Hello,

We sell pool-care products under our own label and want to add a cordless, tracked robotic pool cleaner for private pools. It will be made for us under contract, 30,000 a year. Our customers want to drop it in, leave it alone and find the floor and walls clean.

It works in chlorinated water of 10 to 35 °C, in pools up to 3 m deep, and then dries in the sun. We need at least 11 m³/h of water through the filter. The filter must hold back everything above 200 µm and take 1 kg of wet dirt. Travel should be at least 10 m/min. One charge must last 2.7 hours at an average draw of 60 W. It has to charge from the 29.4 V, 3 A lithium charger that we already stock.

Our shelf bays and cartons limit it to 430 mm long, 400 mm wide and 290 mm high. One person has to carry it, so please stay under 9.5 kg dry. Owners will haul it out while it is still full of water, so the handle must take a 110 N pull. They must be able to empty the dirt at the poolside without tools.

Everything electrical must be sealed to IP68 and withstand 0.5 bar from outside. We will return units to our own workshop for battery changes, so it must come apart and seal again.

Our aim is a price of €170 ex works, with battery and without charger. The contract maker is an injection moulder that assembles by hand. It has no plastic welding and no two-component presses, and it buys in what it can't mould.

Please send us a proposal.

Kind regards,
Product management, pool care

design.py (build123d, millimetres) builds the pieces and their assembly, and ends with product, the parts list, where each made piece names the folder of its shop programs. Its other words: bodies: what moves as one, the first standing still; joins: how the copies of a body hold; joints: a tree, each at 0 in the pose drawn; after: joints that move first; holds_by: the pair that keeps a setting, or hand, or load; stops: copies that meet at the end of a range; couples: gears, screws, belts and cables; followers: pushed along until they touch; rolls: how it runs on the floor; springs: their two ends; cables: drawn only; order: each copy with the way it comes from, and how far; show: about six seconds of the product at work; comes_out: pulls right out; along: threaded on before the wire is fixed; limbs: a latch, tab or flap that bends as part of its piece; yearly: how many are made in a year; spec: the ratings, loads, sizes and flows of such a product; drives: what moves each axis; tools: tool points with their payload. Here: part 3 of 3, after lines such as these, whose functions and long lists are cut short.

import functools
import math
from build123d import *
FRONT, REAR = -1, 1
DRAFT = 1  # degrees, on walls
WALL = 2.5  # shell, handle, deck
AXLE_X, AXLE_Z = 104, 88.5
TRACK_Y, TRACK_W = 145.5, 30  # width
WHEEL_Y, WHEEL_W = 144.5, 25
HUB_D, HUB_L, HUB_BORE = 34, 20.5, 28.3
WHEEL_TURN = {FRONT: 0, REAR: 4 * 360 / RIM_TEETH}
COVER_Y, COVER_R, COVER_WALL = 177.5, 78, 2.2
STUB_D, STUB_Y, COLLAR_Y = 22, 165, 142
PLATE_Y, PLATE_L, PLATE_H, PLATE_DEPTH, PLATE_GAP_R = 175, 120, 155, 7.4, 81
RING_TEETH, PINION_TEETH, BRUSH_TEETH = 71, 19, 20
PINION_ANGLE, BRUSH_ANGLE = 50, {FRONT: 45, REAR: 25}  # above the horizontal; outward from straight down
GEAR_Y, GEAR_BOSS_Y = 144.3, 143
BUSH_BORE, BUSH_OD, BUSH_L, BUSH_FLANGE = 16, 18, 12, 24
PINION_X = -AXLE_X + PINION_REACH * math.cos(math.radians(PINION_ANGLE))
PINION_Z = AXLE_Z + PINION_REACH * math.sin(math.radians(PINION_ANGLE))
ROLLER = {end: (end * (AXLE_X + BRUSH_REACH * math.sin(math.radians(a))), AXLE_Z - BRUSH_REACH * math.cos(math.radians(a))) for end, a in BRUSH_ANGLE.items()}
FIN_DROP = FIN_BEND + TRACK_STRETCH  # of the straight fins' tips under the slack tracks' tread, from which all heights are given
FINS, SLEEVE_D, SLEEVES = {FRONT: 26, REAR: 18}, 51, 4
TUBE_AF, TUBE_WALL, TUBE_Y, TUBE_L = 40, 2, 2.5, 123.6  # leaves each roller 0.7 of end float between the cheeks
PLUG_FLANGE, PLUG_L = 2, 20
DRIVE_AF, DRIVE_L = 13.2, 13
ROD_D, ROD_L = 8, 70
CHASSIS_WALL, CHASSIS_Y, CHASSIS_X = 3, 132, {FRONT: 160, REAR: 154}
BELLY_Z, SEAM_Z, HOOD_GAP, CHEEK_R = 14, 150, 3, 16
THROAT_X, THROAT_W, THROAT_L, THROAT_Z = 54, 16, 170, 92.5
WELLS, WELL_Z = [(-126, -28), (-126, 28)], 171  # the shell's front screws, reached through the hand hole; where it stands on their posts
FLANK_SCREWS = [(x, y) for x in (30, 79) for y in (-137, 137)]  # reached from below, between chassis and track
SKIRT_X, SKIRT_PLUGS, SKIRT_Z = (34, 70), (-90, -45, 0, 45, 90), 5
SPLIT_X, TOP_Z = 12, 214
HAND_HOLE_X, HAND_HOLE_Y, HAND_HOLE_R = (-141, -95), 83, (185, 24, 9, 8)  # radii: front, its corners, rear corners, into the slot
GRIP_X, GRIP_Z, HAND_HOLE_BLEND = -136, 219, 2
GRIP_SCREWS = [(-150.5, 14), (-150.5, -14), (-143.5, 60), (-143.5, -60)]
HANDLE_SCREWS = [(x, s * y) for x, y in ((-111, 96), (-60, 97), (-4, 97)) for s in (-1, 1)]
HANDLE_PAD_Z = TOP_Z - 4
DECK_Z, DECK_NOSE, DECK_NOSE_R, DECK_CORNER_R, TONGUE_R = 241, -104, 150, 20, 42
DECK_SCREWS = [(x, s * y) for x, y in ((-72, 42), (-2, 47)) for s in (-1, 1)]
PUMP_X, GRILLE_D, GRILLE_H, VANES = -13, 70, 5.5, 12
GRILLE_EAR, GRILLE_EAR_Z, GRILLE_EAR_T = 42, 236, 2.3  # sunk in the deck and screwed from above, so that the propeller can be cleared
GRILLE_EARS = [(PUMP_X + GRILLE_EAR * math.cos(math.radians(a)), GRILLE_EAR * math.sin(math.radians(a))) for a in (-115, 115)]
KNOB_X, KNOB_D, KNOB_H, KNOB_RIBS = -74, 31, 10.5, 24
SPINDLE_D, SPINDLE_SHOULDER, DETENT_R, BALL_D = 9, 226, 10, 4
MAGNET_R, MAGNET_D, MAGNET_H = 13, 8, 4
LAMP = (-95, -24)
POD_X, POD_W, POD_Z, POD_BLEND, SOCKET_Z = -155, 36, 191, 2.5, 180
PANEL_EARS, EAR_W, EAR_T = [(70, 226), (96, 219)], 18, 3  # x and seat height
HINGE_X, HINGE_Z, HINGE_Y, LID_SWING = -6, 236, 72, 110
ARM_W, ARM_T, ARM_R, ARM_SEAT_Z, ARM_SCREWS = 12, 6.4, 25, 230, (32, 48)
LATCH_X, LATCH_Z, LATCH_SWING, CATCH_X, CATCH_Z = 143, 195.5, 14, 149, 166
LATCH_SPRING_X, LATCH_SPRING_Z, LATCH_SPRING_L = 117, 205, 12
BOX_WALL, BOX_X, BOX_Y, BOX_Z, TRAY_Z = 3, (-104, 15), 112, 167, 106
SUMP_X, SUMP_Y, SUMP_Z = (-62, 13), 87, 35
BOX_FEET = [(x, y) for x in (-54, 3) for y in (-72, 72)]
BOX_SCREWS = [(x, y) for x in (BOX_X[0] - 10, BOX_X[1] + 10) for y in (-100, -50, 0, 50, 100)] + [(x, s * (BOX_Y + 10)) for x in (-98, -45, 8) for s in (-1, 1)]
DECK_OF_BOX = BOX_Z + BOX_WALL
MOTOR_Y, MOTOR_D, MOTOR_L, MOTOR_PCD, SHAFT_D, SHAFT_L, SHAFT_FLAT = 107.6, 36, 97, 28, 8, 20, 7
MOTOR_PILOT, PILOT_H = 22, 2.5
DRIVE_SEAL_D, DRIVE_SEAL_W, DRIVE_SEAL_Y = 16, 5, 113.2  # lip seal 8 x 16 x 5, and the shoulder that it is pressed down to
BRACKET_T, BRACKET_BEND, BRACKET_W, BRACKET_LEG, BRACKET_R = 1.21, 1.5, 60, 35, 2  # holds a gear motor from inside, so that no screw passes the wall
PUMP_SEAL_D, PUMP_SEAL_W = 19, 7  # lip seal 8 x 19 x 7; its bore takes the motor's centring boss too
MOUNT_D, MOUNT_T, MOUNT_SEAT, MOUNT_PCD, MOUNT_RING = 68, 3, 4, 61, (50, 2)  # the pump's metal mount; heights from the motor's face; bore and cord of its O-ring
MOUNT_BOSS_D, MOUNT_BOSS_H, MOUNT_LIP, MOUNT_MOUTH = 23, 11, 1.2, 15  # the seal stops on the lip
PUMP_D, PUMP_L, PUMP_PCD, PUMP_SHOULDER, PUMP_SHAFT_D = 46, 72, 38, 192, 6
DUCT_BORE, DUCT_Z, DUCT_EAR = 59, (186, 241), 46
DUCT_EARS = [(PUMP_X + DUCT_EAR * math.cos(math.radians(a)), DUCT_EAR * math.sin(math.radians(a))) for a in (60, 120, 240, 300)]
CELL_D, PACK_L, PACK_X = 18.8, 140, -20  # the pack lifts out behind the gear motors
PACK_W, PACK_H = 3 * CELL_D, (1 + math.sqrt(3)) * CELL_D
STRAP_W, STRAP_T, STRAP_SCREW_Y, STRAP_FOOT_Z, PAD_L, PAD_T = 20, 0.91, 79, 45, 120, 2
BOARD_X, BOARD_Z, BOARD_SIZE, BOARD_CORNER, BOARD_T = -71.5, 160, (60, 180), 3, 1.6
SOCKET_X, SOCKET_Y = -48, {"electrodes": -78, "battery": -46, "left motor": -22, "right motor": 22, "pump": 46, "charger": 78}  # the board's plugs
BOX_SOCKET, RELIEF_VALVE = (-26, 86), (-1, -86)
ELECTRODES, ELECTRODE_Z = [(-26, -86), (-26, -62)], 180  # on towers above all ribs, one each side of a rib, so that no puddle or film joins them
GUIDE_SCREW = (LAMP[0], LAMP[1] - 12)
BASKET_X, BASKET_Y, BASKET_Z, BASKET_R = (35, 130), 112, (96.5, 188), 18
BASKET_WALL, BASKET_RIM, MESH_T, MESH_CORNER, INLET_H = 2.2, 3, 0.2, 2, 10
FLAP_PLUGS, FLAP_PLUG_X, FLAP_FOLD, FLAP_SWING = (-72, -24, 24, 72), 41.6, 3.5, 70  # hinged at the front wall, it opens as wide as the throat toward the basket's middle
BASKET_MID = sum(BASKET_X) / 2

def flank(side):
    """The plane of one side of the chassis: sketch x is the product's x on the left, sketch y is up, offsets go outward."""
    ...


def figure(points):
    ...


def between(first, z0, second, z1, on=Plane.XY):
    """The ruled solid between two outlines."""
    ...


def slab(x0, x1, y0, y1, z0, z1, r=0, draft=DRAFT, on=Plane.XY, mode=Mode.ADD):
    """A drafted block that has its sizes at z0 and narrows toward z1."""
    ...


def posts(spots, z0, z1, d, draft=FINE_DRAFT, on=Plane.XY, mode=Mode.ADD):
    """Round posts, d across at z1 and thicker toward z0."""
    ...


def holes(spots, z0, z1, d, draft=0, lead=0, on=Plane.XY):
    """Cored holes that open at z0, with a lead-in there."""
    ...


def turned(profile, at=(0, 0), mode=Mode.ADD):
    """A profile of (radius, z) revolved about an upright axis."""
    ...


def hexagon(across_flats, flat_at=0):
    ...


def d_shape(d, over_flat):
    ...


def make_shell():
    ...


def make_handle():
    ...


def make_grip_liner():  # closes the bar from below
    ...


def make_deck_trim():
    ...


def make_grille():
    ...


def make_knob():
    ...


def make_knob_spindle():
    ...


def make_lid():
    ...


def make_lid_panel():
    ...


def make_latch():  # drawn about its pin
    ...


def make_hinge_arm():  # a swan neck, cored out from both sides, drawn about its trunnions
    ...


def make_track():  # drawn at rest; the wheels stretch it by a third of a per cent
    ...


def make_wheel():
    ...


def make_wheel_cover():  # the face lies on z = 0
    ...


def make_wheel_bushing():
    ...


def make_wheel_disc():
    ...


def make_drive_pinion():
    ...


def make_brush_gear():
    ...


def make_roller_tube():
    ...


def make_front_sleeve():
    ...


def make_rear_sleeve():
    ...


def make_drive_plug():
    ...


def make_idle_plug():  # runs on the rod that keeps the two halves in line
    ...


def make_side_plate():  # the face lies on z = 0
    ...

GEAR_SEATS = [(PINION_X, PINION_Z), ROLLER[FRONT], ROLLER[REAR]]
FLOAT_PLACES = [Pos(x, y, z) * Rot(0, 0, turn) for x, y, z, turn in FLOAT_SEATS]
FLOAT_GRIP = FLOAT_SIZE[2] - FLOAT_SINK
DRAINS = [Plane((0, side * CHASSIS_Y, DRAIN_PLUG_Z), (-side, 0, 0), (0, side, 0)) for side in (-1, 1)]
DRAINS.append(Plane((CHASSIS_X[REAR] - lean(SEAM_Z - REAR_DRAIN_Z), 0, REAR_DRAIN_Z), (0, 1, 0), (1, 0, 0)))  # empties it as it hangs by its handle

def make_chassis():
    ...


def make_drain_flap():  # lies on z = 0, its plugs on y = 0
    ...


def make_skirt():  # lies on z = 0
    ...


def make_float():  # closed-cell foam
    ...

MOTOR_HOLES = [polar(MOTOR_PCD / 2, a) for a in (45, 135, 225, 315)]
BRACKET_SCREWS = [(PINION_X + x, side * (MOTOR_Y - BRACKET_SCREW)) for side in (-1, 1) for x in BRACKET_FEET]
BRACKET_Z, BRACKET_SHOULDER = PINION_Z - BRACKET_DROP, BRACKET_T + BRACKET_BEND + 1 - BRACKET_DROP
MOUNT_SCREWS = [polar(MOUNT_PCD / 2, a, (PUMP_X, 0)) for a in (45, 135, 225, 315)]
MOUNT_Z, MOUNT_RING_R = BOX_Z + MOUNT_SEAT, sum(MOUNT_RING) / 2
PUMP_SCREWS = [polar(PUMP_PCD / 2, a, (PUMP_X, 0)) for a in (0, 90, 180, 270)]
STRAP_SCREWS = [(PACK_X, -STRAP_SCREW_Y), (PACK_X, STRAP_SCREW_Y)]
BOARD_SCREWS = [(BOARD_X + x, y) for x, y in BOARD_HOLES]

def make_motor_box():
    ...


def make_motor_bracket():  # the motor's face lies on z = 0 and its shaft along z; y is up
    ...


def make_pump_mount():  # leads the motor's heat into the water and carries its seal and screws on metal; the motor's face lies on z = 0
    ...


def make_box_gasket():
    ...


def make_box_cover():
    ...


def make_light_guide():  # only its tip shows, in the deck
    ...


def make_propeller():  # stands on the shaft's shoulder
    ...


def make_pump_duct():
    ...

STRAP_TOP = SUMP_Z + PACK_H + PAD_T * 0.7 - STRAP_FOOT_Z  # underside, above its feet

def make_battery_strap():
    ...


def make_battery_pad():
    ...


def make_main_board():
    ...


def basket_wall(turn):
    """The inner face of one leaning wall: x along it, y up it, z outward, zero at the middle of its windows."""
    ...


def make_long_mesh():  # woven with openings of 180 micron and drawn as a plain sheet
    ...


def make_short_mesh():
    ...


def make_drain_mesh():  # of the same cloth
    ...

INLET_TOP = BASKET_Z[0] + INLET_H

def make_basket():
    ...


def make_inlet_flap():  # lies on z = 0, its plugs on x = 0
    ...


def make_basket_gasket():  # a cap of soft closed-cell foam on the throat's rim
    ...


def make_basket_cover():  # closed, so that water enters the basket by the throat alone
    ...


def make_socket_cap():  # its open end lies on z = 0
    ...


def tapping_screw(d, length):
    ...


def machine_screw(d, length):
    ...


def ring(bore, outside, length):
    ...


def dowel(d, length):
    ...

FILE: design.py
def grooved_pin(d, length):  # three grooves swell its rear half
    r = d / 2
    with BuildPart() as pin:
        turned([(0, 0), (r - 0.3, 0), (r, 0.8), (r, length / 2), (r + 0.05, length - 5), (r + 0.05, length - 0.3), (r - 0.25, length), (0, length)])
        groove = between(figure([(r - 0.02, 0), (r + 0.2, -0.1), (r + 0.2, 0.1)]), length / 2, figure([(r - 0.4, 0), (r + 0.2, -0.3), (r + 0.2, 0.3)]), length)
        add([Rot(0, 0, 120 * k) * groove for k in range(3)], mode=Mode.SUBTRACT)
    return pin.part


def nut(d, across_flats, high):
    with BuildPart() as part:
        extrude(hexagon(across_flats), amount=high)
        holes([(0, 0)], 0, high, d)
    return part.part


def make_gear_motor():  # front face on z = 0
    with BuildPart() as motor:
        r = MOTOR_D / 2
        turned([(0, -MOTOR_L), (r - 3, -MOTOR_L), (r - 2, 8 - MOTOR_L), (r - 0.1, 8 - MOTOR_L), (r - 0.1, -40), (r - 0.6, -39.5), (r, -39), (r, -0.4), (r - 0.4, 0), (MOTOR_PILOT / 2 - 0.05, 0), (MOTOR_PILOT / 2 - 0.05, PILOT_H), (0, PILOT_H)])
        slab(-7.5, 7.5, r - 4, r + 2, 0.5 - MOTOR_L, 6.5 - MOTOR_L, draft=0)  # six-way socket of the Hall encoder
        holes(MOTOR_HOLES, 0, -7, 3)
        holes([(0, 0)], PILOT_H, -7, SHAFT_D + 0.2)
    return motor.part


def make_gear_motor_shaft():
    with BuildPart() as shaft:
        posts([(0, 0)], -7, SHAFT_L - 9.5, SHAFT_D, 0)
        add(between(d_shape(SHAFT_D, SHAFT_FLAT), SHAFT_L - 9.5, d_shape(SHAFT_D, SHAFT_FLAT), SHAFT_L))
        holes([(0, 0)], SHAFT_L, SHAFT_L - 9, 4)
    return shaft.part


def make_pump_motor():  # front face on z = 0; it has two ball bearings
    with BuildPart() as motor:
        r = PUMP_D / 2
        turned([(0, -PUMP_L), (7, -PUMP_L), (7, 3 - PUMP_L), (r - 1.5, 3 - PUMP_L), (r, 4.5 - PUMP_L), (r, 12 - PUMP_L), (r - 0.4, 12 - PUMP_L), (r - 0.4, -9), (r, -9), (r, 0), (PUMP_SEAL_D / 2 - 0.05, 0), (PUMP_SEAL_D / 2 - 0.05, PILOT_H), (0, PILOT_H)])
        holes([(x - PUMP_X, y) for x, y in PUMP_SCREWS], 0, -8, 4)
        holes([(0, 0)], PILOT_H, -7, SHAFT_D + 0.2)
    return motor.part


def make_pump_shaft():
    shoulder = PUMP_SHOULDER - BOX_Z
    with BuildPart() as shaft:
        posts([(0, 0)], -7, shoulder, SHAFT_D, 0)
        add(between(d_shape(PUMP_SHAFT_D, PUMP_SHAFT_D - 0.7), shoulder, d_shape(PUMP_SHAFT_D, PUMP_SHAFT_D - 0.7), shoulder + 9.8))
        holes([(0, 0)], shoulder + 9.8, shoulder + 1, 3)
    return shaft.part


def shaft_seal(outside, width):  # the sprung lip faces the water, +z; case and lip are drawn as fitted, without their oversize
    r, h = SHAFT_D / 2, (outside - SHAFT_D) / 2
    case = [(0.93, 0), (1, 0.1), (1, 0.9), (0.93, 1), (0.76, 1), (0.72, 0.95), (0.72, 0.28)]
    lip = [(0.3, 0.28), (0.25, 0.42), (0.3, 0.56), (0.4, 0.62), (0.4, 0.72), (0.36, 0.88), (0.3, 0.95), (0.23, 0.95), (0, 0.72), (0.205, 0.28), (0, 0.1), (0.22, 0)]
    with BuildPart() as seal:
        turned([(r + a * h, b * width) for a, b in case] + [(r + a * width, b * width) for a, b in lip])
    return seal.part


def make_gear_bush():  # the flange's underside lies on z = 0
    r = BUSH_BORE / 2
    with BuildPart() as bush:
        turned([(r, 1 - BUSH_L), (BUSH_OD / 2 - 0.45, 1 - BUSH_L), (BUSH_OD / 2, 1.8 - BUSH_L), (BUSH_OD / 2, 0), (BUSH_FLANGE / 2, 0), (BUSH_FLANGE / 2, 1), (r + 0.3, 1), (r, 0.7)])
    return bush.part


def make_battery():  # two bundles of seven cells, end to end with their protection board, wrapped
    with BuildPart() as pack:
        with BuildSketch(Plane.XZ):
            with Locations((0, PACK_H / 2)):
                RegularPolygon(CELL_D, 6)
            offset(amount=CELL_D / 2)
        extrude(amount=PACK_L / 2, both=True)
    return pack.part


def make_charging_socket():  # goes in from behind; the panel's outer face is z = 0
    with BuildPart() as socket:
        turned([(0, -17), (3.5, -17), (4.5, -12), (4.5, -4), (5, -4), (5, 6.6), (3.8, 6.6), (3.8, -1.8), (0, -1.8)])
        slab(-7.5, 7.5, -7.5, 7.5, -4.9, -3.5, 1, 0)
        posts([(-1.6, 0), (1.6, 0)], -1.8, 3.7, 1.3, 0)
    return socket.part


def panel_stem():
    """Thread M12 x 1.5, sealing ring on z = 0 and hexagon of a fitting in the box's cover."""
    turned([(0, -8.5), (5.3, -8.5), (6, -7.8), (6, 0), (7.5, 0), (7.5, 1), (0, 1)])
    add(between(hexagon(15), 1, hexagon(15), 5))


def make_box_socket():
    with BuildPart() as socket:
        panel_stem()
        posts([(0, 0)], 5, 13, 12, 0)
        holes([(0, 0)], 13, 6, 8)
        posts([(0, -1.6), (0, 1.6)], -8.5, -11.5, 1.4, 0)  # solder cups
    return socket.part


def make_lead_plug():  # about its socket's sealing ring; the lead leaves toward -x
    with BuildPart() as plug:
        turned([(0, 6.2), (3.9, 6.2), (3.9, 13), (6, 13), (6, 6), (7.8, 6), (7.8, 17), (5.5, 17), (5.5, 27), (3.5, 29), (0, 29)])
        posts([(0, 23)], -3, -22, 7.5, 3, Plane.YZ)
    return plug.part


def make_relief_valve():
    with BuildPart() as valve:
        panel_stem()
        turned([(0, 5), (5.5, 5), (5.5, 6.5), (7.2, 6.5), (7.2, 10), (6, 11), (0, 11)])
        holes([(0, 0)], -8.5, 4, 7)
    return valve.part


def make_solder_tag():
    with BuildPart() as tag:
        with BuildSketch():
            Circle(3.2)
            with Locations((-5.5, 0)):
                SlotOverall(11, 3.2)
            Circle(1.6, mode=Mode.SUBTRACT)
            with Locations((-9.2, 0)):
                Circle(0.8, mode=Mode.SUBTRACT)
        extrude(amount=0.4)
    return tag.part


def make_desiccant():
    with BuildPart() as bag:
        Box(16, 30, 8, align=(Align.CENTER, Align.CENTER, Align.MIN))
        fillet(bag.edges(), 3)
    return bag.part


def make_ball():
    with BuildPart() as ball:
        Sphere(BALL_D / 2)
    return ball.part


def o_ring(bore, cord):
    with BuildPart() as part:
        Torus((bore + cord) / 2, cord / 2)
    return part.part


def coil(outer, wire, length):  # the room that a fitted spring takes
    return ring(outer - 2 * wire, outer, length)


LATCH_SPRING = (5.6, 0.5, LATCH_SPRING_L)  # outside, wire, fitted length
DETENT_SPRING = (3.8, 0.45, 9.2)


def make_latch_spring():
    return coil(*LATCH_SPRING)


def make_detent_spring():
    return coil(*DETENT_SPRING)


# Places

SIDES = (-1, 1)  # left, right
CORNERS = [(side, end) for side in SIDES for end in (FRONT, REAR)]  # left front, left rear, right front, right rear
UPSIDE_DOWN = Rot(180, 0, 0)
KNOB_Z, BALL_Z = DECK_Z + 0.4, DECK_Z - 0.43


def point(x=0, y=0, z=0):
    """A point of the cleaner as it is drawn, unloaded, with its straight fins on the floor; its weight bends them until it stands on its tracks."""
    return [x, y, z + FIN_DROP]


def at_point(x=0, y=0, z=0):
    return Pos(*point(x, y, z))


def outboard(side, x, z, y):
    return at_point(x, side * y, z) * flank(side).location


def at_wheel(side, end, y, turns=True):
    return outboard(side, end * AXLE_X, AXLE_Z, y) * Rot(0, 0, -side * turns * WHEEL_TURN[end])


def in_mesh(side, end, teeth, bearing):
    """The turn at which a gear that stands at that bearing from an axle meshes with the wheel's ring."""
    turn = bearing + (90 + WHEEL_TURN[end] - bearing) * RING_TEETH / teeth
    return Rot(0, 0, turn if side < 0 else 180 - turn)


def at_pinion(side, y):
    return outboard(side, PINION_X, PINION_Z, y) * in_mesh(side, FRONT, PINION_TEETH, PINION_ANGLE)


def at_roller(side, end, y):
    return outboard(side, *ROLLER[end], y) * in_mesh(side, end, BRUSH_TEETH, 270 + end * BRUSH_ANGLE[end])


def at_socket(x):
    return Plane(tuple(point(x, 0, SOCKET_Z)), (0, -1, 0), (-1, 0, 0)).location


def from_above(spots, z, part):
    return [at_point(x, y, z) * part for x, y in spots]


def from_below(spots, z, part):
    return [at_point(x, y, z) * UPSIDE_DOWN * part for x, y in spots]


if __name__ == "__main__":
    track, wheel, wheel_cover, side_plate = make_track(), make_wheel(), make_wheel_cover(), make_side_plate()
    bushing, disc, pinion, brush_gear, bush = make_wheel_bushing(), make_wheel_disc(), make_drive_pinion(), make_brush_gear(), make_gear_bush()
    tube, front_sleeve, rear_sleeve = make_roller_tube(), make_front_sleeve(), make_rear_sleeve()
    drive_plug, idle_plug, rod = make_drive_plug(), make_idle_plug(), dowel(ROD_D, ROD_L)
    motor, motor_shaft, bracket, seal, arm = make_gear_motor(), make_gear_motor_shaft(), make_motor_bracket(), shaft_seal(DRIVE_SEAL_D, DRIVE_SEAL_W), make_hinge_arm()
    drain_flap, skirt_strip, foam, tag = make_drain_flap(), make_skirt(), make_float(), make_solder_tag()
    long_mesh, short_mesh = make_long_mesh(), make_short_mesh()
    screw_29x9, screw_29x13 = tapping_screw(2.9, 9.5), tapping_screw(2.9, 13)
    screw_35x9, screw_35x13, screw_35x16 = tapping_screw(3.5, 9.5), tapping_screw(3.5, 13), tapping_screw(3.5, 16)
    screw_42x13, screw_42x16 = tapping_screw(4.2, 13), tapping_screw(4.2, 16)
    m3x6, m3x10, m4x10, m3_nut = machine_screw(3, 6), machine_screw(3, 10), machine_screw(4, 10), nut(3, 5.5, 2.4)
    m3_seal, m4_seal, lock_washer, float_washer = ring(3.05, 7.5, 1), ring(4.05, 9, 1), ring(4.3, 8, 0.8), ring(4.3, 18, 1.2)
    shaft_end, tube_end = MOTOR_Y + SHAFT_L, TUBE_Y + TUBE_L
    assembly = Compound(children=[
        at_point() * make_chassis(),  # Chassis-1
        at_point() * make_shell(),  # Shell-1
        at_point(CATCH_X + 1.3, 0, CATCH_Z - 7.5 - WALL - MESH_T) * make_drain_mesh(),  # Drain mesh-1
        at_point() * make_handle(),  # Handle-1
        at_point() * make_grip_liner(),  # Grip liner-1
        at_point() * make_deck_trim(),  # Deck trim-1
        at_point(PUMP_X, 0) * make_grille(),  # Grille-1
        *from_above(WELLS, WELL_Z + WALL, screw_42x16),  # Shell screw
        *from_below(FLANK_SCREWS, SEAM_Z - CHASSIS_WALL, screw_42x16),  # Flank screw
        *from_below(HANDLE_SCREWS, HANDLE_PAD_Z, screw_35x16),  # Handle screw
        *from_below(GRIP_SCREWS, GRIP_Z - 1.6, screw_29x13),  # Grip screw
        *from_below(DECK_SCREWS, TOP_Z - WALL, screw_29x13),  # Deck screw

        *from_above(GRILLE_EARS, GRILLE_EAR_Z + GRILLE_EAR_T, screw_29x9),  # Grille screw
        at_socket(POD_X - 0.3) * make_charging_socket(),  # Charging socket-1
        at_socket(POD_X - 0.3) * nut(10, 13, 2.5),  # Socket nut-1
        at_socket(POD_X - 2.8) * Rot(0, 0, 90) * make_socket_cap(),  # Socket cap-1

        at_point(KNOB_X, 0, KNOB_Z) * make_knob(),  # Knob-1
        at_point(KNOB_X, 0) * make_knob_spindle(),  # Knob spindle-1
        at_point(KNOB_X, 0, KNOB_Z - 0.5) * UPSIDE_DOWN * screw_29x9,  # Knob screw-1
        at_point(KNOB_X - MAGNET_R, 0, DECK_OF_BOX + 1) * dowel(MAGNET_D, MAGNET_H),  # Magnet-1
        at_point(KNOB_X - DETENT_R, 0, BALL_Z) * make_ball(),  # Detent ball-1
        at_point(KNOB_X - DETENT_R, 0, DECK_Z - 11) * make_detent_spring(),  # Detent spring-1

        at_point() * make_lid(),  # Lid-1
        at_point() * make_lid_panel(),  # Lid panel-1
        *[at_point(x, y, z - EAR_T) * UPSIDE_DOWN * screw_29x9 for x, z in PANEL_EARS for y in (-HINGE_Y, HINGE_Y)],  # Panel screw
        *[at_point(HINGE_X, side * HINGE_Y, HINGE_Z) * arm for side in SIDES],  # Hinge arm
        *from_below([(x, side * HINGE_Y) for side in SIDES for x in ARM_SCREWS], ARM_SEAT_Z - ARM_T, screw_29x13),  # Arm screw
        at_point(LATCH_X, 0, LATCH_Z) * make_latch(),  # Latch-1
        outboard(1, LATCH_X, LATCH_Z, -16) * grooved_pin(3, 32),  # Latch pin-1
        at_point(LATCH_SPRING_X, 0, LATCH_SPRING_Z) * make_latch_spring(),  # Latch spring-1

        *[outboard(side, 0, AXLE_Z, TRACK_Y) * track for side in SIDES],  # Track
        *[outboard(side, 0, AXLE_Z, PLATE_Y) * side_plate for side in SIDES],  # Side plate
        *[at_wheel(side, end, WHEEL_Y) * wheel for side, end in CORNERS],  # Wheel
        *[at_wheel(side, end, COVER_Y) * wheel_cover for side, end in CORNERS],  # Wheel cover
        *[at_wheel(side, end, COLLAR_Y, False) * bushing for side, end in CORNERS],  # Wheel bushing
        *[at_wheel(side, end, STUB_Y + 0.5, False) * disc for side, end in CORNERS],  # Wheel disc
        *[at_wheel(side, end, STUB_Y + 3.3, False) * screw_42x16 for side, end in CORNERS],  # Wheel screw
        *[outboard(side, x, z, GEAR_BOSS_Y) * bush for side in SIDES for x, z in GEAR_SEATS],  # Gear bush
        *[at_pinion(side, GEAR_Y) * pinion for side in SIDES],  # Drive pinion
        *[at_pinion(side, shaft_end + 3) * lock_washer for side in SIDES],  # Toothed washer
        *[at_pinion(side, shaft_end + 3.8) * m4x10 for side in SIDES],  # Pinion screw

        *[at_roller(side, end, GEAR_Y) * brush_gear for side, end in CORNERS],  # Brush gear
        *[at_roller(side, end, tube_end + PLUG_FLANGE - DRIVE_L + 3) * screw_42x16 for side, end in CORNERS],  # Brush gear screw
        *[at_roller(side, end, TUBE_Y) * tube for side, end in CORNERS],  # Roller tube
        *[at_roller(side, FRONT, TUBE_Y + k * TUBE_L / SLEEVES) * front_sleeve for side in SIDES for k in range(SLEEVES)],  # Front sleeve
        *[at_roller(side, REAR, TUBE_Y + k * TUBE_L / SLEEVES) * rear_sleeve for side in SIDES for k in range(SLEEVES)],  # Rear sleeve
        *[at_roller(side, end, tube_end) * drive_plug for side, end in CORNERS],  # Drive plug
        *[at_roller(side, end, TUBE_Y) * UPSIDE_DOWN * idle_plug for side, end in CORNERS],  # Idle plug
        *[outboard(1, x, z, -ROD_L / 2) * rod for x, z in ROLLER.values()],  # Roller rod

        *[at_point() * on.location * Rot(tilt, 0, 0) * Rot(0, 180, 0) * drain_flap for on, tilt in zip(DRAINS, (0, 0, DRAFT))],  # Drain flap
        *[at_point(x, 0, BELLY_Z) * skirt_strip for x in SKIRT_X],  # Skirt
        *[at_point() * place * foam for place in FLOAT_PLACES],  # Float
        *[at_point() * place * Pos(0, 0, FLOAT_GRIP) * float_washer for place in FLOAT_PLACES],  # Float washer
        *[at_point() * place * Pos(0, 0, FLOAT_GRIP + 1.2) * screw_42x13 for place in FLOAT_PLACES],  # Float screw

        at_point() * make_motor_box(),  # Motor box-1
        at_point(0, 0, BOX_Z - 0.8) * make_box_gasket(),  # Box gasket-1
        at_point() * make_box_cover(),  # Box cover-1
        *from_above(BOX_SCREWS, DECK_OF_BOX, screw_35x13),  # Cover screw
        *from_below(BOX_FEET, BELLY_Z + 4, screw_42x13),  # Box screw
        *[outboard(side, PINION_X, PINION_Z, MOTOR_Y) * Rot(0, 0, 90 * side) * motor for side in SIDES],  # Gear motor
        *[at_pinion(side, MOTOR_Y) * motor_shaft for side in SIDES],  # Gear motor shaft
        *[outboard(side, PINION_X, PINION_Z, DRIVE_SEAL_Y) * seal for side in SIDES],  # Drive seal
        *[outboard(side, PINION_X, PINION_Z, MOTOR_Y) * bracket for side in SIDES],  # Motor bracket
        *[outboard(side, PINION_X + x, PINION_Z + z, MOTOR_Y + BRACKET_T) * m3x6 for side in SIDES for x, z in MOTOR_HOLES],  # Motor screw
        *from_above(BRACKET_SCREWS, BRACKET_Z + BRACKET_T, screw_35x9),  # Bracket screw
        at_point(PUMP_X, 0, BOX_Z) * make_pump_mount(),  # Pump mount-1
        at_point(PUMP_X, 0, MOUNT_Z - 0.75) * o_ring(*MOUNT_RING),  # Mount O-ring-1
        *from_above(MOUNT_SCREWS, MOUNT_Z + MOUNT_T, screw_29x9),  # Mount screw
        at_point(PUMP_X, 0, BOX_Z + MOUNT_BOSS_H - MOUNT_LIP - PUMP_SEAL_W) * shaft_seal(PUMP_SEAL_D, PUMP_SEAL_W),  # Pump seal-1
        at_point(PUMP_X, 0, BOX_Z) * make_pump_motor(),  # Pump motor-1
        at_point(PUMP_X, 0, BOX_Z) * make_pump_shaft(),  # Pump shaft-1
        *from_above(PUMP_SCREWS, MOUNT_Z + MOUNT_T, m4_seal),  # Pump screw seal
        *from_above(PUMP_SCREWS, MOUNT_Z + MOUNT_T + 1, machine_screw(4, 14)),  # Pump screw
        at_point(PUMP_X, 0, PUMP_SHOULDER) * make_propeller(),  # Propeller-1
        at_point(PUMP_X, 0, PUMP_SHOULDER + 12.5) * m3x10,  # Propeller screw-1
        at_point(PUMP_X, 0) * make_pump_duct(),  # Pump duct-1
        *from_above(DUCT_EARS, DUCT_Z[0] + 2.4, screw_29x9),  # Duct screw
        at_point(PACK_X, 0, SUMP_Z) * make_battery(),  # Battery-1
        at_point(PACK_X, 0, SUMP_Z + PACK_H) * make_battery_pad(),  # Battery pad-1
        at_point(PACK_X, 0, STRAP_FOOT_Z) * make_battery_strap(),  # Battery strap-1
        *from_above(STRAP_SCREWS, STRAP_FOOT_Z + STRAP_T, screw_35x9),  # Strap screw
        at_point(BOARD_X, 0, BOARD_Z) * UPSIDE_DOWN * make_main_board(),  # Main board-1
        *from_below(BOARD_SCREWS, BOARD_Z - BOARD_T, screw_29x9),  # Board screw
        at_point(*LAMP) * make_light_guide(),  # Light guide-1
        at_point(*LAMP, DECK_OF_BOX + 4.5) * o_ring(5, 2),  # Guide O-ring-1
        at_point(*GUIDE_SCREW, DECK_OF_BOX + 9) * screw_29x9,  # Guide screw-1
        at_point(*BOX_SOCKET, DECK_OF_BOX) * make_box_socket(),  # Box socket-1
        at_point(*BOX_SOCKET, DECK_OF_BOX) * make_lead_plug(),  # Lead plug-1
        at_point(*RELIEF_VALVE, DECK_OF_BOX) * make_relief_valve(),  # Relief valve-1
        *from_above([BOX_SOCKET, RELIEF_VALVE], BOX_Z - 5, nut(12, 18, 5)),  # Gland nut
        *from_above(ELECTRODES, ELECTRODE_Z, m3_seal),  # Electrode seal
        *from_above(ELECTRODES, ELECTRODE_Z + 1, machine_screw(3, 20)),  # Electrode screw
        *from_above(ELECTRODES, BOX_Z - 0.4, tag),  # Solder tag
        *from_above(ELECTRODES, BOX_Z - 1.2, ring(3.1, 6.2, 0.8)),  # Spring washer
        *from_above(ELECTRODES, BOX_Z - 3.6, m3_nut),  # Electrode nut
        at_point(PACK_X, 50, STRAP_FOOT_Z + STRAP_TOP + STRAP_T) * make_desiccant(),  # Desiccant-1

        at_point(THROAT_X, 0, THROAT_Z) * make_basket_gasket(),  # Basket gasket-1
        at_point() * make_basket(),  # Basket-1
        *[at_point() * basket_wall(turn) * long_mesh for turn in (0, 180)],  # Long mesh
        *[at_point() * basket_wall(turn) * short_mesh for turn in (90, 270)],  # Short mesh
        at_point(FLAP_PLUG_X, 0, INLET_TOP) * UPSIDE_DOWN * make_inlet_flap(),  # Inlet flap-1
        at_point() * make_basket_cover(),  # Basket cover-1
    ])


# The product

UP, DOWN, FORWARD, AXLE = [0, 0, 1], [0, 0, -1], [-1, 0, 0], [0, -1, 0]
SIDE_NAME, END_NAME = {-1: "left", 1: "right"}, {FRONT: "front", REAR: "rear"}
GREY, BLACK = "#4b515a plastic", "#17181b plastic"
DRIVE_RATIO, BRUSH_RATIO = RING_TEETH / PINION_TEETH, RING_TEETH / BRUSH_TEETH
GEAR_MOTOR = "planetary gear motor 36 mm, 24 V, 110 rpm, 1.5 N m, 1 A, short can, Hall encoder, 316 shaft with a short flat and an M4 end"
PUMP_MOTOR = "DC pump motor 46 mm, 24 V, 3500 rpm, 0.1 N m, 2 A, ball bearings, 316 shaft"


def copies(name, last, first=1):
    return [f"{name}-{k}" for k in range(first, last + 1)]


def made(name, material, finish, **more):
    return {name: {"folder": name.lower().replace(" ", "_"), "material": material, "finish": finish, **more}}


def stainless(size, *names):
    return {name: {"bought": size, "material": "stainless steel 316", "finish": "stainless steel"} for name in names}


def thread(male, d, pitch, spot, z0, z1):
    return {"male": male, "d": d, "pitch": pitch, "from": [*spot, z0], "to": [*spot, z1]}


def put(names, way=None, travel=30, **more):
    return {"put": [names] if isinstance(names, str) else names, **({"from": way, "travel": travel} if way else {}), **more}


def both_sides(name, count, travel=40):
    """Half of the copies from the left, the others from the right."""
    return [put(copies(name, count // 2), [0, -1, 0], travel), put(copies(name, count, count // 2 + 1), [0, 1, 0], travel)]


def roller_half(k):
    side, end = CORNERS[k - 1]
    before = SLEEVES * (side > 0)
    return [f"Roller tube-{k}", f"Drive plug-{k}", f"Idle plug-{k}", *copies(f"{END_NAME[end].title()} sleeve", before + SLEEVES, before + 1)]


def roller_group(k, side):
    out = [0, side, 0]
    steps = [put(f"Roller tube-{k}"), put(f"Idle plug-{k}", [0, -side, 0], 45), *(put(name, out, 135) for name in roller_half(k)[3:]), put(f"Drive plug-{k}", out, 35)]
    return {"group": f"roller half {k}", "steps": steps}


def lead(d, finish, *points):
    return {"d": d, "finish": finish, "through": [["frame", point(*at), list(way)] for at, way in points]}


def loop(y):
    """Slack in the sealed box: a turn toward the rear and back."""
    return [((-12, y, 111), (1, 0, 0)), ((2, y, 125), UP), ((-12, y, 139), FORWARD)]


def plug(name):
    return (SOCKET_X, SOCKET_Y[name], BOARD_Z - 10), UP


product = {
    "name": "Cordless tracked pool cleaner",
    "yearly": 30000,
    "pieces": {
        **made("Chassis", "ASA", "#33373d plastic"), **made("Shell", "ASA", GREY), **made("Handle", "PC-ABS", GREY), **made("Grip liner", "PC-ABS", GREY),
        **made("Deck trim", "ASA", GREY), **made("Grille", "ASA", "#1ba6cc plastic"), **made("Knob", "ASA", "#24272b plastic"), **made("Knob spindle", "PBT-GF30", "white plastic"),
        **made("Lid", "PC", "#0c0e14 plastic"), **made("Lid panel", "ASA", GREY), **made("Hinge arm", "PA6-GF30", BLACK), **made("Latch", "acetal (POM)", BLACK),
        **made("Latch spring", "stainless steel 304", "stainless steel"), **made("Detent spring", "stainless steel 304", "stainless steel"),
        **made("Track", "TPU", "#77818f rubber"), **made("Side plate", "ASA", GREY), **made("Wheel", "acetal (POM)", "#6d7580 plastic"), **made("Wheel cover", "ASA", GREY),
        **made("Wheel bushing", "HDPE", "white plastic"), **made("Wheel disc", "PBT-GF30", "white plastic"), **made("Drive pinion", "PBT-GF30", "white plastic"), **made("Brush gear", "PBT-GF30", "white plastic"),  # these don't swell in water
        **made("Roller tube", "aluminium 6063-T6", "anodised aluminium"), **made("Front sleeve", "TPE", "#3a3f46 rubber"), **made("Rear sleeve", "TPE", "#3a3f46 rubber"),
        **made("Drive plug", "acetal (POM)", BLACK), **made("Idle plug", "acetal (POM)", BLACK),
        **made("Drain flap", "rubber EPDM", "black rubber"), **made("Skirt", "rubber EPDM", "black rubber"), **made("Float", "foam", "white foam"),
        **made("Motor box", "PP-GF30", BLACK), **made("Box cover", "PP-GF30", BLACK), **made("Box gasket", "silicone", "#c8502d rubber"),
        **made("Propeller", "PA6-GF30", "#e6dcb4 plastic"), **made("Pump duct", "ASA", BLACK), **made("Light guide", "PC", "clear"), **made("Socket cap", "silicone", "black rubber"),
        **made("Motor bracket", "galvanised steel DX51D", "zinc steel"), **made("Pump mount", "aluminium 6061-T6", "anodised aluminium"),
        **made("Battery strap", "stainless steel 304", "stainless steel"), **made("Battery pad", "foam", "black foam"), **made("Main board", "FR4", "green"),
        **made("Basket", "PP", "white plastic"), **made("Basket cover", "PP", "white plastic"), **made("Basket gasket", "foam", "black foam"), **made("Inlet flap", "rubber EPDM", "black rubber"),
        **made("Long mesh", "fabric", "light grey fabric"), **made("Short mesh", "fabric", "light grey fabric"), **made("Drain mesh", "fabric", "light grey fabric"),
        **stainless("TAPPING 2.9x9.5", "Board screw", "Guide screw", "Grille screw", "Knob screw", "Panel screw", "Duct screw", "Mount screw"),
        **stainless("TAPPING 2.9x13", "Grip screw", "Deck screw", "Arm screw"), **stainless("TAPPING 3.5x9.5", "Strap screw", "Bracket screw"), **stainless("TAPPING 3.5x13", "Cover screw"),
        **stainless("TAPPING 3.5x16", "Handle screw"), **stainless("TAPPING 4.2x13", "Box screw", "Float screw"), **stainless("TAPPING 4.2x16", "Shell screw", "Flank screw", "Wheel screw", "Brush gear screw"),
        **stainless("ISO7045 M3x6", "Motor screw"), **stainless("ISO7045 M3x10", "Propeller screw"), **stainless("ISO7045 M4x10", "Pinion screw"), **stainless("ISO7045 M4x14", "Pump screw"),  # all with a patch of threadlocker
        **stainless("ISO7045 M3x20", "Electrode screw"), **stainless("spring lock washer M3, DIN 127 B, 3.1 x 6.2 x 0.8", "Spring washer"),
        **stainless("ISO4032 M3", "Electrode nut"), **stainless("grooved pin 3 x 32, half-length taper grooves, ISO 8745", "Latch pin"), **stainless("ISO2338 8x70", "Roller rod"),
        **stainless("BALL 4", "Detent ball"), **stainless("toothed lock washer DIN 6798 A 4.3", "Toothed washer"), **stainless("mudguard washer 4.3 x 18 x 1.2", "Float washer"),
        **stainless("bonded seal M3, 316 with EPDM lip", "Electrode seal"), **stainless("bonded seal M4, 316 with EPDM lip", "Pump screw seal"),
        "Magnet": {"bought": "MAGNET 8x4", "finish": "black"},  # neodymium, epoxy coated
        **{name: {"bought": f"ORING {bore}x{cord}", "material": "rubber EPDM", "finish": "black rubber"} for name, (bore, cord) in (("Guide O-ring", (5, 2)), ("Mount O-ring", MOUNT_RING))},
        "Gear bush": {"bought": "flanged plain bush 16 x 18 x 12, flange 24, plastic, for use under water", "material": "acetal with solid lubricant", "finish": "dark grey plastic", "grams": 1.2},
        **{name: {"bought": f"rotary shaft seal 8 x {d} x {width}, twin lip, nbr, stainless spring", "material": "rubber NBR", "finish": "black rubber", "grams": grams}
           for name, d, width, grams in (("Drive seal", DRIVE_SEAL_D, DRIVE_SEAL_W, 1.8), ("Pump seal", PUMP_SEAL_D, PUMP_SEAL_W, 3.5))},
        "Gear motor": {"bought": GEAR_MOTOR, "material": "zinc steel", "finish": "grey zinc steel", "grams": 390, "threads": [thread(False, 3, 0.5, spot, 0, -7) for spot in MOTOR_HOLES]},
        "Gear motor shaft": {"bought": GEAR_MOTOR, "material": "stainless steel 316", "finish": "stainless steel", "grams": 10, "threads": [thread(False, 4, 0.7, (0, 0), SHAFT_L, SHAFT_L - 9)]},
        "Pump motor": {"bought": PUMP_MOTOR, "material": "zinc steel", "finish": "black paint", "grams": 520, "threads": [thread(False, 4, 0.7, (x - PUMP_X, y), 0, -8) for x, y in PUMP_SCREWS]},
        "Pump shaft": {"bought": PUMP_MOTOR, "material": "stainless steel 316", "finish": "stainless steel", "grams": 15, "threads": [thread(False, 3, 0.5, (0, 0), PUMP_SHOULDER - BOX_Z + 9.8, PUMP_SHOULDER - BOX_Z + 1)]},
        "Battery": {"bought": "lithium-ion battery pack 7S2P 18650, 25.2 V 7000 mAh, with protection board and thermistor", "material": "lithium cells in PVC wrap", "finish": "#2a62c9 plastic", "grams": 740},
        "Charging socket": {"bought": "sealed 2-pin charging socket M10, rear mount, IP68, 30 V 5 A, with potted lead", "material": "PA6-GF30", "finish": "black plastic", "grams": 6, "threads": [thread(True, 10, 0.75, (0, 0), 6.6, -3.5)]},
        "Socket nut": {"bought": "nylon panel nut M10 x 0.75", "material": "PA6", "finish": "black plastic", "grams": 0.3, "threads": [thread(False, 10, 0.75, (0, 0), 0, 2.5)]},
        "Box socket": {"bought": "sealed 2-pin panel connector M12 x 1.5, keyed, potted, IP68 open or mated, 60 V 5 A", "material": "PA6-GF30", "finish": "black plastic", "grams": 5, "threads": [thread(True, 12, 1.5, (0, 0), 0, -8.5), thread(True, 12, 1, (0, 0), 5, 13)]},
        "Lead plug": {"bought": "angled 2-pin cable plug M12 x 1, keyed, moulded onto its lead, IP68, 60 V 5 A", "material": "PA6-GF30", "finish": "black plastic", "grams": 6, "threads": [thread(False, 12, 1, (0, 0), 6, 13)]},
        "Relief valve": {"bought": "one-way pressure relief valve for battery housings M12 x 1.5, IP68, opens outward at 0.3 bar", "material": "PA6-GF30", "finish": "black plastic", "grams": 3, "threads": [thread(True, 12, 1.5, (0, 0), 0, -8.5)]},
        "Gland nut": {"bought": "nylon locknut M12 x 1.5", "material": "pa6", "finish": "light grey", "grams": 1, "threads": [thread(False, 12, 1.5, (0, 0), 0, 5)]},
        "Solder tag": {"bought": "tinned brass ring lug 3.2, 0.4 thick", "material": "brass", "finish": "tin", "grams": 0.2},
        "Desiccant": {"bought": "silica gel sachet 3 g, self-adhesive", "material": "paper and silica gel", "finish": "#c9a36b paper", "grams": 3},
    },
    "bodies": {
        "frame": ["Chassis-1"],
        **{f"{SIDE_NAME[side]} {END_NAME[end]} wheel": [f"Wheel-{k}", f"Wheel cover-{k}"] for k, (side, end) in enumerate(CORNERS, 1)},
        **{f"{SIDE_NAME[side]} pinion": [f"{name}-{k}" for name in ("Drive pinion", "Gear motor shaft", "Toothed washer", "Pinion screw")] for k, side in enumerate(SIDES, 1)},
        **{f"{SIDE_NAME[side]} {END_NAME[end]} roller": [*roller_half(k), f"Brush gear-{k}", f"Brush gear screw-{k}", *[f"Roller rod-{k}"] * (side < 0)] for k, (side, end) in enumerate(CORNERS, 1)},
        "propeller": ["Propeller-1", "Pump shaft-1", "Propeller screw-1"],
        "knob": ["Knob-1", "Knob spindle-1", "Knob screw-1", "Magnet-1"],
        "detent": ["Detent ball-1"],
        "lid": ["Lid-1", "Lid panel-1", "Latch pin-1", "Latch spring-1", *copies("Panel screw", 4), *copies("Hinge arm", 2), *copies("Arm screw", 4)],
        "latch": ["Latch-1"],
        "basket": ["Basket-1", "Basket cover-1", "Inlet flap-1", *copies("Long mesh", 2), *copies("Short mesh", 2)],
    },
    "joins": [
        *[[name, "Chassis-1", "press"] for name in copies("Gear bush", 6)],
        *[[name, "Chassis-1", "snap"] for name in [*copies("Side plate", 2), *copies("Drain flap", 3), *copies("Skirt", 2)]],
        *[[f"Wheel cover-{k}", f"Wheel-{k}", "snap"] for k in range(1, 5)],
        *[[f"{name}-{k}", f"Roller tube-{k}", "press"] for name in ("Drive plug", "Idle plug") for k in range(1, 5)],
        *[[name, "Motor box-1", "press"] for name in copies("Drive seal", 2)],
        ["Pump seal-1", "Pump mount-1", "press"], ["Latch pin-1", "Lid panel-1", "press"], ["Socket cap-1", "Charging socket-1", "press"],
        ["Basket gasket-1", "Chassis-1", "glue"], ["Drain mesh-1", "Shell-1", "glue"], ["Magnet-1", "Knob spindle-1", "glue"], ["Desiccant-1", "Battery strap-1", "glue"], ["Battery pad-1", "Battery-1", "glue"],
        *[[name, "Basket-1", "overmould"] for name in copies("Long mesh", 2) + copies("Short mesh", 2)],
        ["Inlet flap-1", "Basket-1", "snap"],
        ["Basket cover-1", "Basket-1", "snap"],
    ],
    "joints": [
        *[{"name": (name := f"{SIDE_NAME[side]} {END_NAME[end]} wheel"), "type": "hinge", "on": "frame", "moves": name, "at": point(end * AXLE_X, side * (WHEEL_Y + HUB_L / 2), AXLE_Z), "axis": AXLE} for side, end in CORNERS],
        *[{"name": (name := f"{SIDE_NAME[side]} pinion"), "type": "hinge", "on": "frame", "moves": name, "at": point(PINION_X, side * CHASSIS_Y, PINION_Z), "axis": AXLE} for side in SIDES],
        *[{"name": (name := f"{SIDE_NAME[side]} {END_NAME[end]} roller"), "type": "hinge", "on": "frame", "moves": name, "at": point(ROLLER[end][0], side * (GEAR_BOSS_Y - BUSH_L / 2), ROLLER[end][1]), "axis": AXLE} for side, end in CORNERS],
        {"name": "propeller", "type": "hinge", "on": "frame", "moves": "propeller", "at": point(PUMP_X, 0, BOX_Z), "axis": UP},
        {"name": "knob", "type": "hinge", "on": "frame", "moves": "knob", "at": point(KNOB_X, 0, DECK_Z - 7), "axis": DOWN, "holds_by": ["Detent ball-1", "Knob-1"]},
        {"name": "detent", "type": "slide", "on": "frame", "moves": "detent", "at": point(KNOB_X - DETENT_R, 0, BALL_Z), "axis": UP, "range": [-1.4, 0]},
        {"name": "lid", "type": "hinge", "on": "frame", "moves": "lid", "at": point(HINGE_X, 0, HINGE_Z), "axis": AXLE, "range": [0, LID_SWING], "after": {"latch": LATCH_SWING}},
        {"name": "latch", "type": "hinge", "on": "lid", "moves": "latch", "at": point(LATCH_X, 0, LATCH_Z), "axis": [0, 1, 0], "range": [0, LATCH_SWING]},
        {"name": "basket", "type": "slide", "on": "frame", "moves": "basket", "at": point(BASKET_MID, 0, BASKET_Z[0]), "axis": UP, "range": [0, 110], "comes_out": True, "holds_by": "hand", "after": {"latch": LATCH_SWING, "lid": LID_SWING}},
    ],
    "stops": [
        {"joint": "lid", "at": 0, "between": ["Lid-1", "Shell-1"]}, {"joint": "lid", "at": LID_SWING, "between": ["Hinge arm-1", "Handle-1"]},
        {"joint": "latch", "at": 0, "between": ["Latch-1", "Lid panel-1"]}, {"joint": "latch", "at": LATCH_SWING, "between": ["Latch-1", "Lid panel-1"]},
        {"joint": "basket", "at": 0, "between": ["Basket-1", "Shell-1"]},
    ],
    "couples": [
        *[{"follows": f"{SIDE_NAME[side]} pinion", "drive": f"{SIDE_NAME[side]} front wheel", "ratio": DRIVE_RATIO, "between": [f"Drive pinion-{k}", f"Wheel-{2 * k - 1}"]} for k, side in enumerate(SIDES, 1)],
        *[{"follows": f"{SIDE_NAME[side]} rear wheel", "drive": f"{SIDE_NAME[side]} front wheel", "between": [f"Wheel-{2 * k}", f"Wheel-{2 * k - 1}"], "belt": f"Track-{k}"} for k, side in enumerate(SIDES, 1)],
        *[{"follows": f"{SIDE_NAME[side]} {END_NAME[end]} roller", "drive": f"{SIDE_NAME[side]} {END_NAME[end]} wheel", "ratio": BRUSH_RATIO, "between": [f"Brush gear-{k}", f"Wheel-{k}"]} for k, (side, end) in enumerate(CORNERS, 1)],
    ],
    "limbs": [{"name": "inlet flap", "of": "Inlet flap-1", "box": [[FLAP_FOLD, -THROAT_L, -2], [THROAT_W + 12, THROAT_L, 1]], "at": point(FLAP_PLUG_X + FLAP_FOLD, 0, INLET_TOP + 0.45), "axis": AXLE, "range": [0, FLAP_SWING]}],
    "followers": [{"joint": "detent", "between": ["Detent ball-1", "Knob-1"], "toward": 1}],
    "springs": [
        {"copy": "Detent spring-1", "from": ["frame", point(KNOB_X - DETENT_R, 0, DECK_Z - 11)], "to": ["detent", point(KNOB_X - DETENT_R, 0, DECK_Z - 11 + DETENT_SPRING[2])]},
        {"copy": "Latch spring-1", "from": ["latch", point(LATCH_SPRING_X, 0, LATCH_SPRING_Z)], "to": ["lid", point(LATCH_SPRING_X, 0, LATCH_SPRING_Z + LATCH_SPRING_L)]},
    ],
    "drives": [
        *[{"joint": f"{SIDE_NAME[side]} front wheel", "by": [f"Gear motor-{k}", f"Gear motor shaft-{k}"], "rated": 5, "peak": 6.8, "speed": 150} for k, side in enumerate(SIDES, 1)],
        {"joint": "propeller", "by": ["Pump motor-1", "Pump shaft-1"], "rated": 0.1, "peak": 0.16, "speed": 21000},
    ],
    "rolls": {"along": FORWARD, "wheels": [["left front wheel", "Wheel-1"], ["right front wheel", "Wheel-3"]]},  # it runs on its tracks, which travel round with these wheels
    "tools": [{"on": "Basket-1", "at": point(BASKET_MID, 0, BASKET_Z[0] + 30), "payload_kg": 1}],
    # Rails: VBAT 25.2 V from the pack through its protection board and the 7.5 A fuse; VM behind the main switch, a P-channel FET, 2.4 A in use and 6.1 A at most; 3.3 V 0.5 A from a step-down converter on VM.
    # The knob is the stop: at "off" its magnet works a micropower Hall switch that opens the main switch without the controller, and the pack gives 50 microamps. Three more Hall switches tell the mode.
    # Left and right gear motor: a DRV8871 each, limited to 1.36 A; one six-core lead each carries the motor's two poles and its Hall encoder.
    # Pump motor: a DRV8874, 0.2 ohm and 1.1 W at 2 A, limited to 3.2 A, by a two-core lead. All drivers' inputs are pulled low, on pins that stay low in reset.
    # Charger: 29.4 V 3 A from the socket by a plugged lead to the box, and through a 5 A fuse and a 7 A diode to VBAT, ahead of the main switch, so that the socket's pins are dead in the water.
    # Water electrodes: one wire each to the controller, which stops all motors in air: 2.1 V in water, under 0.6 V through a film. It starts the pump 30 s after they are wet, to let the hull's air out first; whether that is long enough is to be tested.
    # The leads that join box, cover and shell each have a loop, so that the piece can be lifted and the lead undone.
    "cables": [
        lead(4, "red plastic", ((PACK_X - PACK_H / 2 * math.cos(math.radians(30)), -60, SUMP_Z + PACK_H * 0.75), (-0.87, 0, 0.5)), ((-50, -60, 90), UP), *loop(-60), ((-34, -53, 138), (-0.9, 0.45, 0)), plug("battery")),
        *[lead(4.5, "grey plastic", ((PINION_X + MOTOR_D / 2 + 2, side * (MOTOR_Y - MOTOR_L + 3.5), PINION_Z), (1, 0, 0)), ((-36, side * 27, 121), (0.55, side * 0.7, -0.45)), *loop(side * 38),
               ((-34, side * 30, 137), (-0.87, -side * 0.5, 0)), plug(f"{SIDE_NAME[side]} motor")) for side in SIDES],
        lead(3.5, "black plastic", ((PUMP_X, PUMP_D / 2, BOX_Z - PUMP_L + 8), (0, 1, 0)), ((-26, 47, 106), (-0.85, 0.35, 0.4)), plug("pump")),
        lead(4.4, "black rubber", ((POD_X + 16.7, 0, SOCKET_Z), (1, 0, 0)), ((-110, 0, 183), (1, 0, 0.1)), ((-94, 16, 186), (0, 1, 0.1)), ((-97, 100, 186), (0, 1, 0)), ((-83, 114, 186), (1, 0, 0)), ((-69, 100, 184), (0, -1, 0)),
             ((-62, 58, 184), (0, -1, 0)), ((-76, 44, 190), (-1, 0, 0.3)), ((-88, 58, 196), (0, 1, 0.1)), ((-68, BOX_SOCKET[1], 194), (1, 0.1, 0)), ((BOX_SOCKET[0] - 22, BOX_SOCKET[1], DECK_OF_BOX + 23), (1, 0, 0))),
        lead(3.5, "black plastic", ((*BOX_SOCKET, BOX_Z - 8.5), DOWN), ((BOX_SOCKET[0] - 11, BOX_SOCKET[1] - 4, 135), (-0.94, -0.34, 0)), plug("charger")),
        *[lead(1.3, "blue plastic", ((x - 10, y, BOX_Z - 1), DOWN), ((x / 2 - 29, (y + SOCKET_Y["electrodes"]) / 2, 140), (-6, (SOCKET_Y["electrodes"] - y) / 2, 0)), plug("electrodes")) for x, y in ELECTRODES],
    ],
    "order": [
        {"group": "pump", "steps": [put("Pump mount-1"), put("Pump seal-1", DOWN), put(["Pump motor-1", "Pump shaft-1"], DOWN, 45), put(copies("Pump screw seal", 4), UP), put(copies("Pump screw", 4), UP)]},
        *[{"group": f"drive {k}", "steps": [put([f"Gear motor-{k}", f"Gear motor shaft-{k}"]), put(f"Motor bracket-{k}", [0, side, 0], 40), put(copies("Motor screw", 4 * k, 4 * k - 3), [0, side, 0])]} for k, side in enumerate(SIDES, 1)],
        {"group": "box cover", "steps": [
            put("Box cover-1"), put("Mount O-ring-1", UP), put("@pump", UP, 100), put(copies("Mount screw", 4), UP), put(["Box socket-1", "Relief valve-1"], UP), put(copies("Gland nut", 2), DOWN),
            put(copies("Electrode seal", 2), UP), put(copies("Electrode screw", 2), UP), put(copies("Solder tag", 2), DOWN), put(copies("Spring washer", 2), DOWN), put(copies("Electrode nut", 2), DOWN),
            put("Guide O-ring-1", UP), put("Light guide-1", UP), put("Guide screw-1", UP), put("Main board-1", DOWN, 80), put(copies("Board screw", 4), DOWN)]},
        {"group": "motor box", "steps": [
            put("Motor box-1"), *both_sides("Drive seal", 2),
            *[put(f"@drive {k}", path=[[0, -side * (SHAFT_L - 3), 0], [0, 0, 65]]) for k, side in enumerate(SIDES, 1)], put(copies("Bracket screw", 4), UP, 65),
            put("Battery-1", UP, 140), put("Battery pad-1", UP, 100), put("Battery strap-1", UP, 130), put(copies("Strap screw", 2), UP, 130), put("Desiccant-1", UP, 100),
            put("Box gasket-1", UP), put("@box cover", UP, 80), put(copies("Cover screw", len(BOX_SCREWS)), UP),
            put("Propeller-1", UP), put("Propeller screw-1", UP), put("Pump duct-1", UP, 60), put(copies("Duct screw", 4), UP, 60)]},
        {"group": "basket frame", "steps": [put(copies("Long mesh", 2) + copies("Short mesh", 2)), put("Basket-1", DOWN, 100)]},
        {"group": "basket", "steps": [put("@basket frame"), put("Inlet flap-1", UP, 90), put("Basket cover-1", UP)]},
        {"group": "lid", "steps": [put("Lid-1"), put("Lid panel-1", DOWN, 90), put(copies("Panel screw", 4), DOWN, 70), put(copies("Hinge arm", 2), DOWN, 80), put(copies("Arm screw", 4), DOWN, 70),
                                   put("Latch spring-1", DOWN, 70), put("Latch-1", DOWN, 90), put("Latch pin-1", path=[[0, 33, 0], [-20, 0, 0], [0, 0, -60]])]},
        {"group": "handle", "steps": [put("Handle-1"), put("Grip liner-1", DOWN), put(copies("Grip screw", 4), DOWN)]},
        {"group": "deck", "steps": [put("Deck trim-1"), put("Detent spring-1", UP), put("Detent ball-1", UP)]},
        {"group": "spindle", "steps": [put("Knob spindle-1"), put("Magnet-1", DOWN)]},
        {"group": "top", "steps": [
            put("Shell-1"), put("Drain mesh-1", DOWN), put("Charging socket-1", path=[[12, 0, 0], [0, 0, -50]]), put("Socket nut-1", FORWARD), put("Socket cap-1", FORWARD), put("@deck", UP, 40), put(copies("Deck screw", 4), DOWN, 70),
            put("@spindle", DOWN, 100), put("Knob-1", UP), put("Knob screw-1", DOWN, 110),
            put("@basket", UP, 110),
            put("@lid", UP, 90),  # its latch swings aside on the catch's ramp and snaps in
            put("@handle", UP, 50), put(copies("Handle screw", 6), DOWN, 70)]},
        *[roller_group(k, side) for k, (side, end) in enumerate(CORNERS, 1)],
        *[{"group": f"roller {k}", "steps": [put(f"@roller half {k}"), put(f"Roller rod-{k}", [0, 1, 0], 45), put(f"@roller half {k + 2}", [0, 1, 0], 45)]} for k in (1, 2)],
        put("Chassis-1"), *both_sides("Gear bush", 6), *both_sides("Drain flap", 2), put("Drain flap-3", [1, 0, 0]), put(copies("Skirt", 2), DOWN), put("Basket gasket-1", UP, 60),
        put(copies("Float", 4), UP, 130), put(copies("Float washer", 4), UP, 90), put(copies("Float screw", 4), UP, 90),
        put("@motor box", UP, 140), *both_sides("Drive pinion", 2, 50), *both_sides("Toothed washer", 2), *both_sides("Pinion screw", 2, 50), put(copies("Box screw", 4), DOWN),  # the pinions line the box up
        put("@roller 1", DOWN, 100), put("@roller 2", DOWN, 100), *both_sides("Brush gear", 4, 55), *both_sides("Brush gear screw", 4, 70),
        *both_sides("Wheel bushing", 4), *both_sides("Wheel", 4), *both_sides("Wheel disc", 4), *both_sides("Wheel screw", 4),
        *both_sides("Track", 2), *both_sides("Side plate", 2, 60), *both_sides("Wheel cover", 4),
        put("Lead plug-1", UP), put("@top", UP, 150), put(copies("Shell screw", 2), UP, 80), put(copies("Flank screw", 4), DOWN, 160),  # the top comes off first, with the running gear in place
        put("Grille-1", UP), put(copies("Grille screw", 2), UP),
    ],
    "show": [
        {"move": {"knob": 90, "inlet flap": FLAP_SWING}, "seconds": 0.5},
        {"move": {"roll": 360, "propeller": 2880}, "seconds": 2, "steady": True},
        {"move": {"roll": 0, "propeller": 5040}, "seconds": 1.5, "steady": True},
        {"move": {"knob": 0, "inlet flap": 0, "latch": LATCH_SWING}, "seconds": 0.4},
        {"move": {"lid": LID_SWING}, "seconds": 1},
        {"move": {"basket": 100}, "seconds": 0.8},
    ],
    "spec": {"size": [390, 355, 256], "grams": 8300, "volts": 25.2, "watts": 60, "ip": 68, "run_hours": 2.7,
             "loads": [{"on": "Handle-1", "newtons": 110, "way": FORWARD, "at": point(HAND_HOLE_X[0], 0, GRIP_Z + 9)}, {"in": "Motor box-1", "bar": 0.5}],  # lifted full of water; the box's test pressure
             "flows": [{"of": "water", "bar": 0.07, "in": point(THROAT_X, 0, BELLY_Z + 5), "out": point(PUMP_X, 17, DUCT_Z[1] - 3), "open": {"inlet flap": FLAP_SWING}, "bore": 10}]},
}
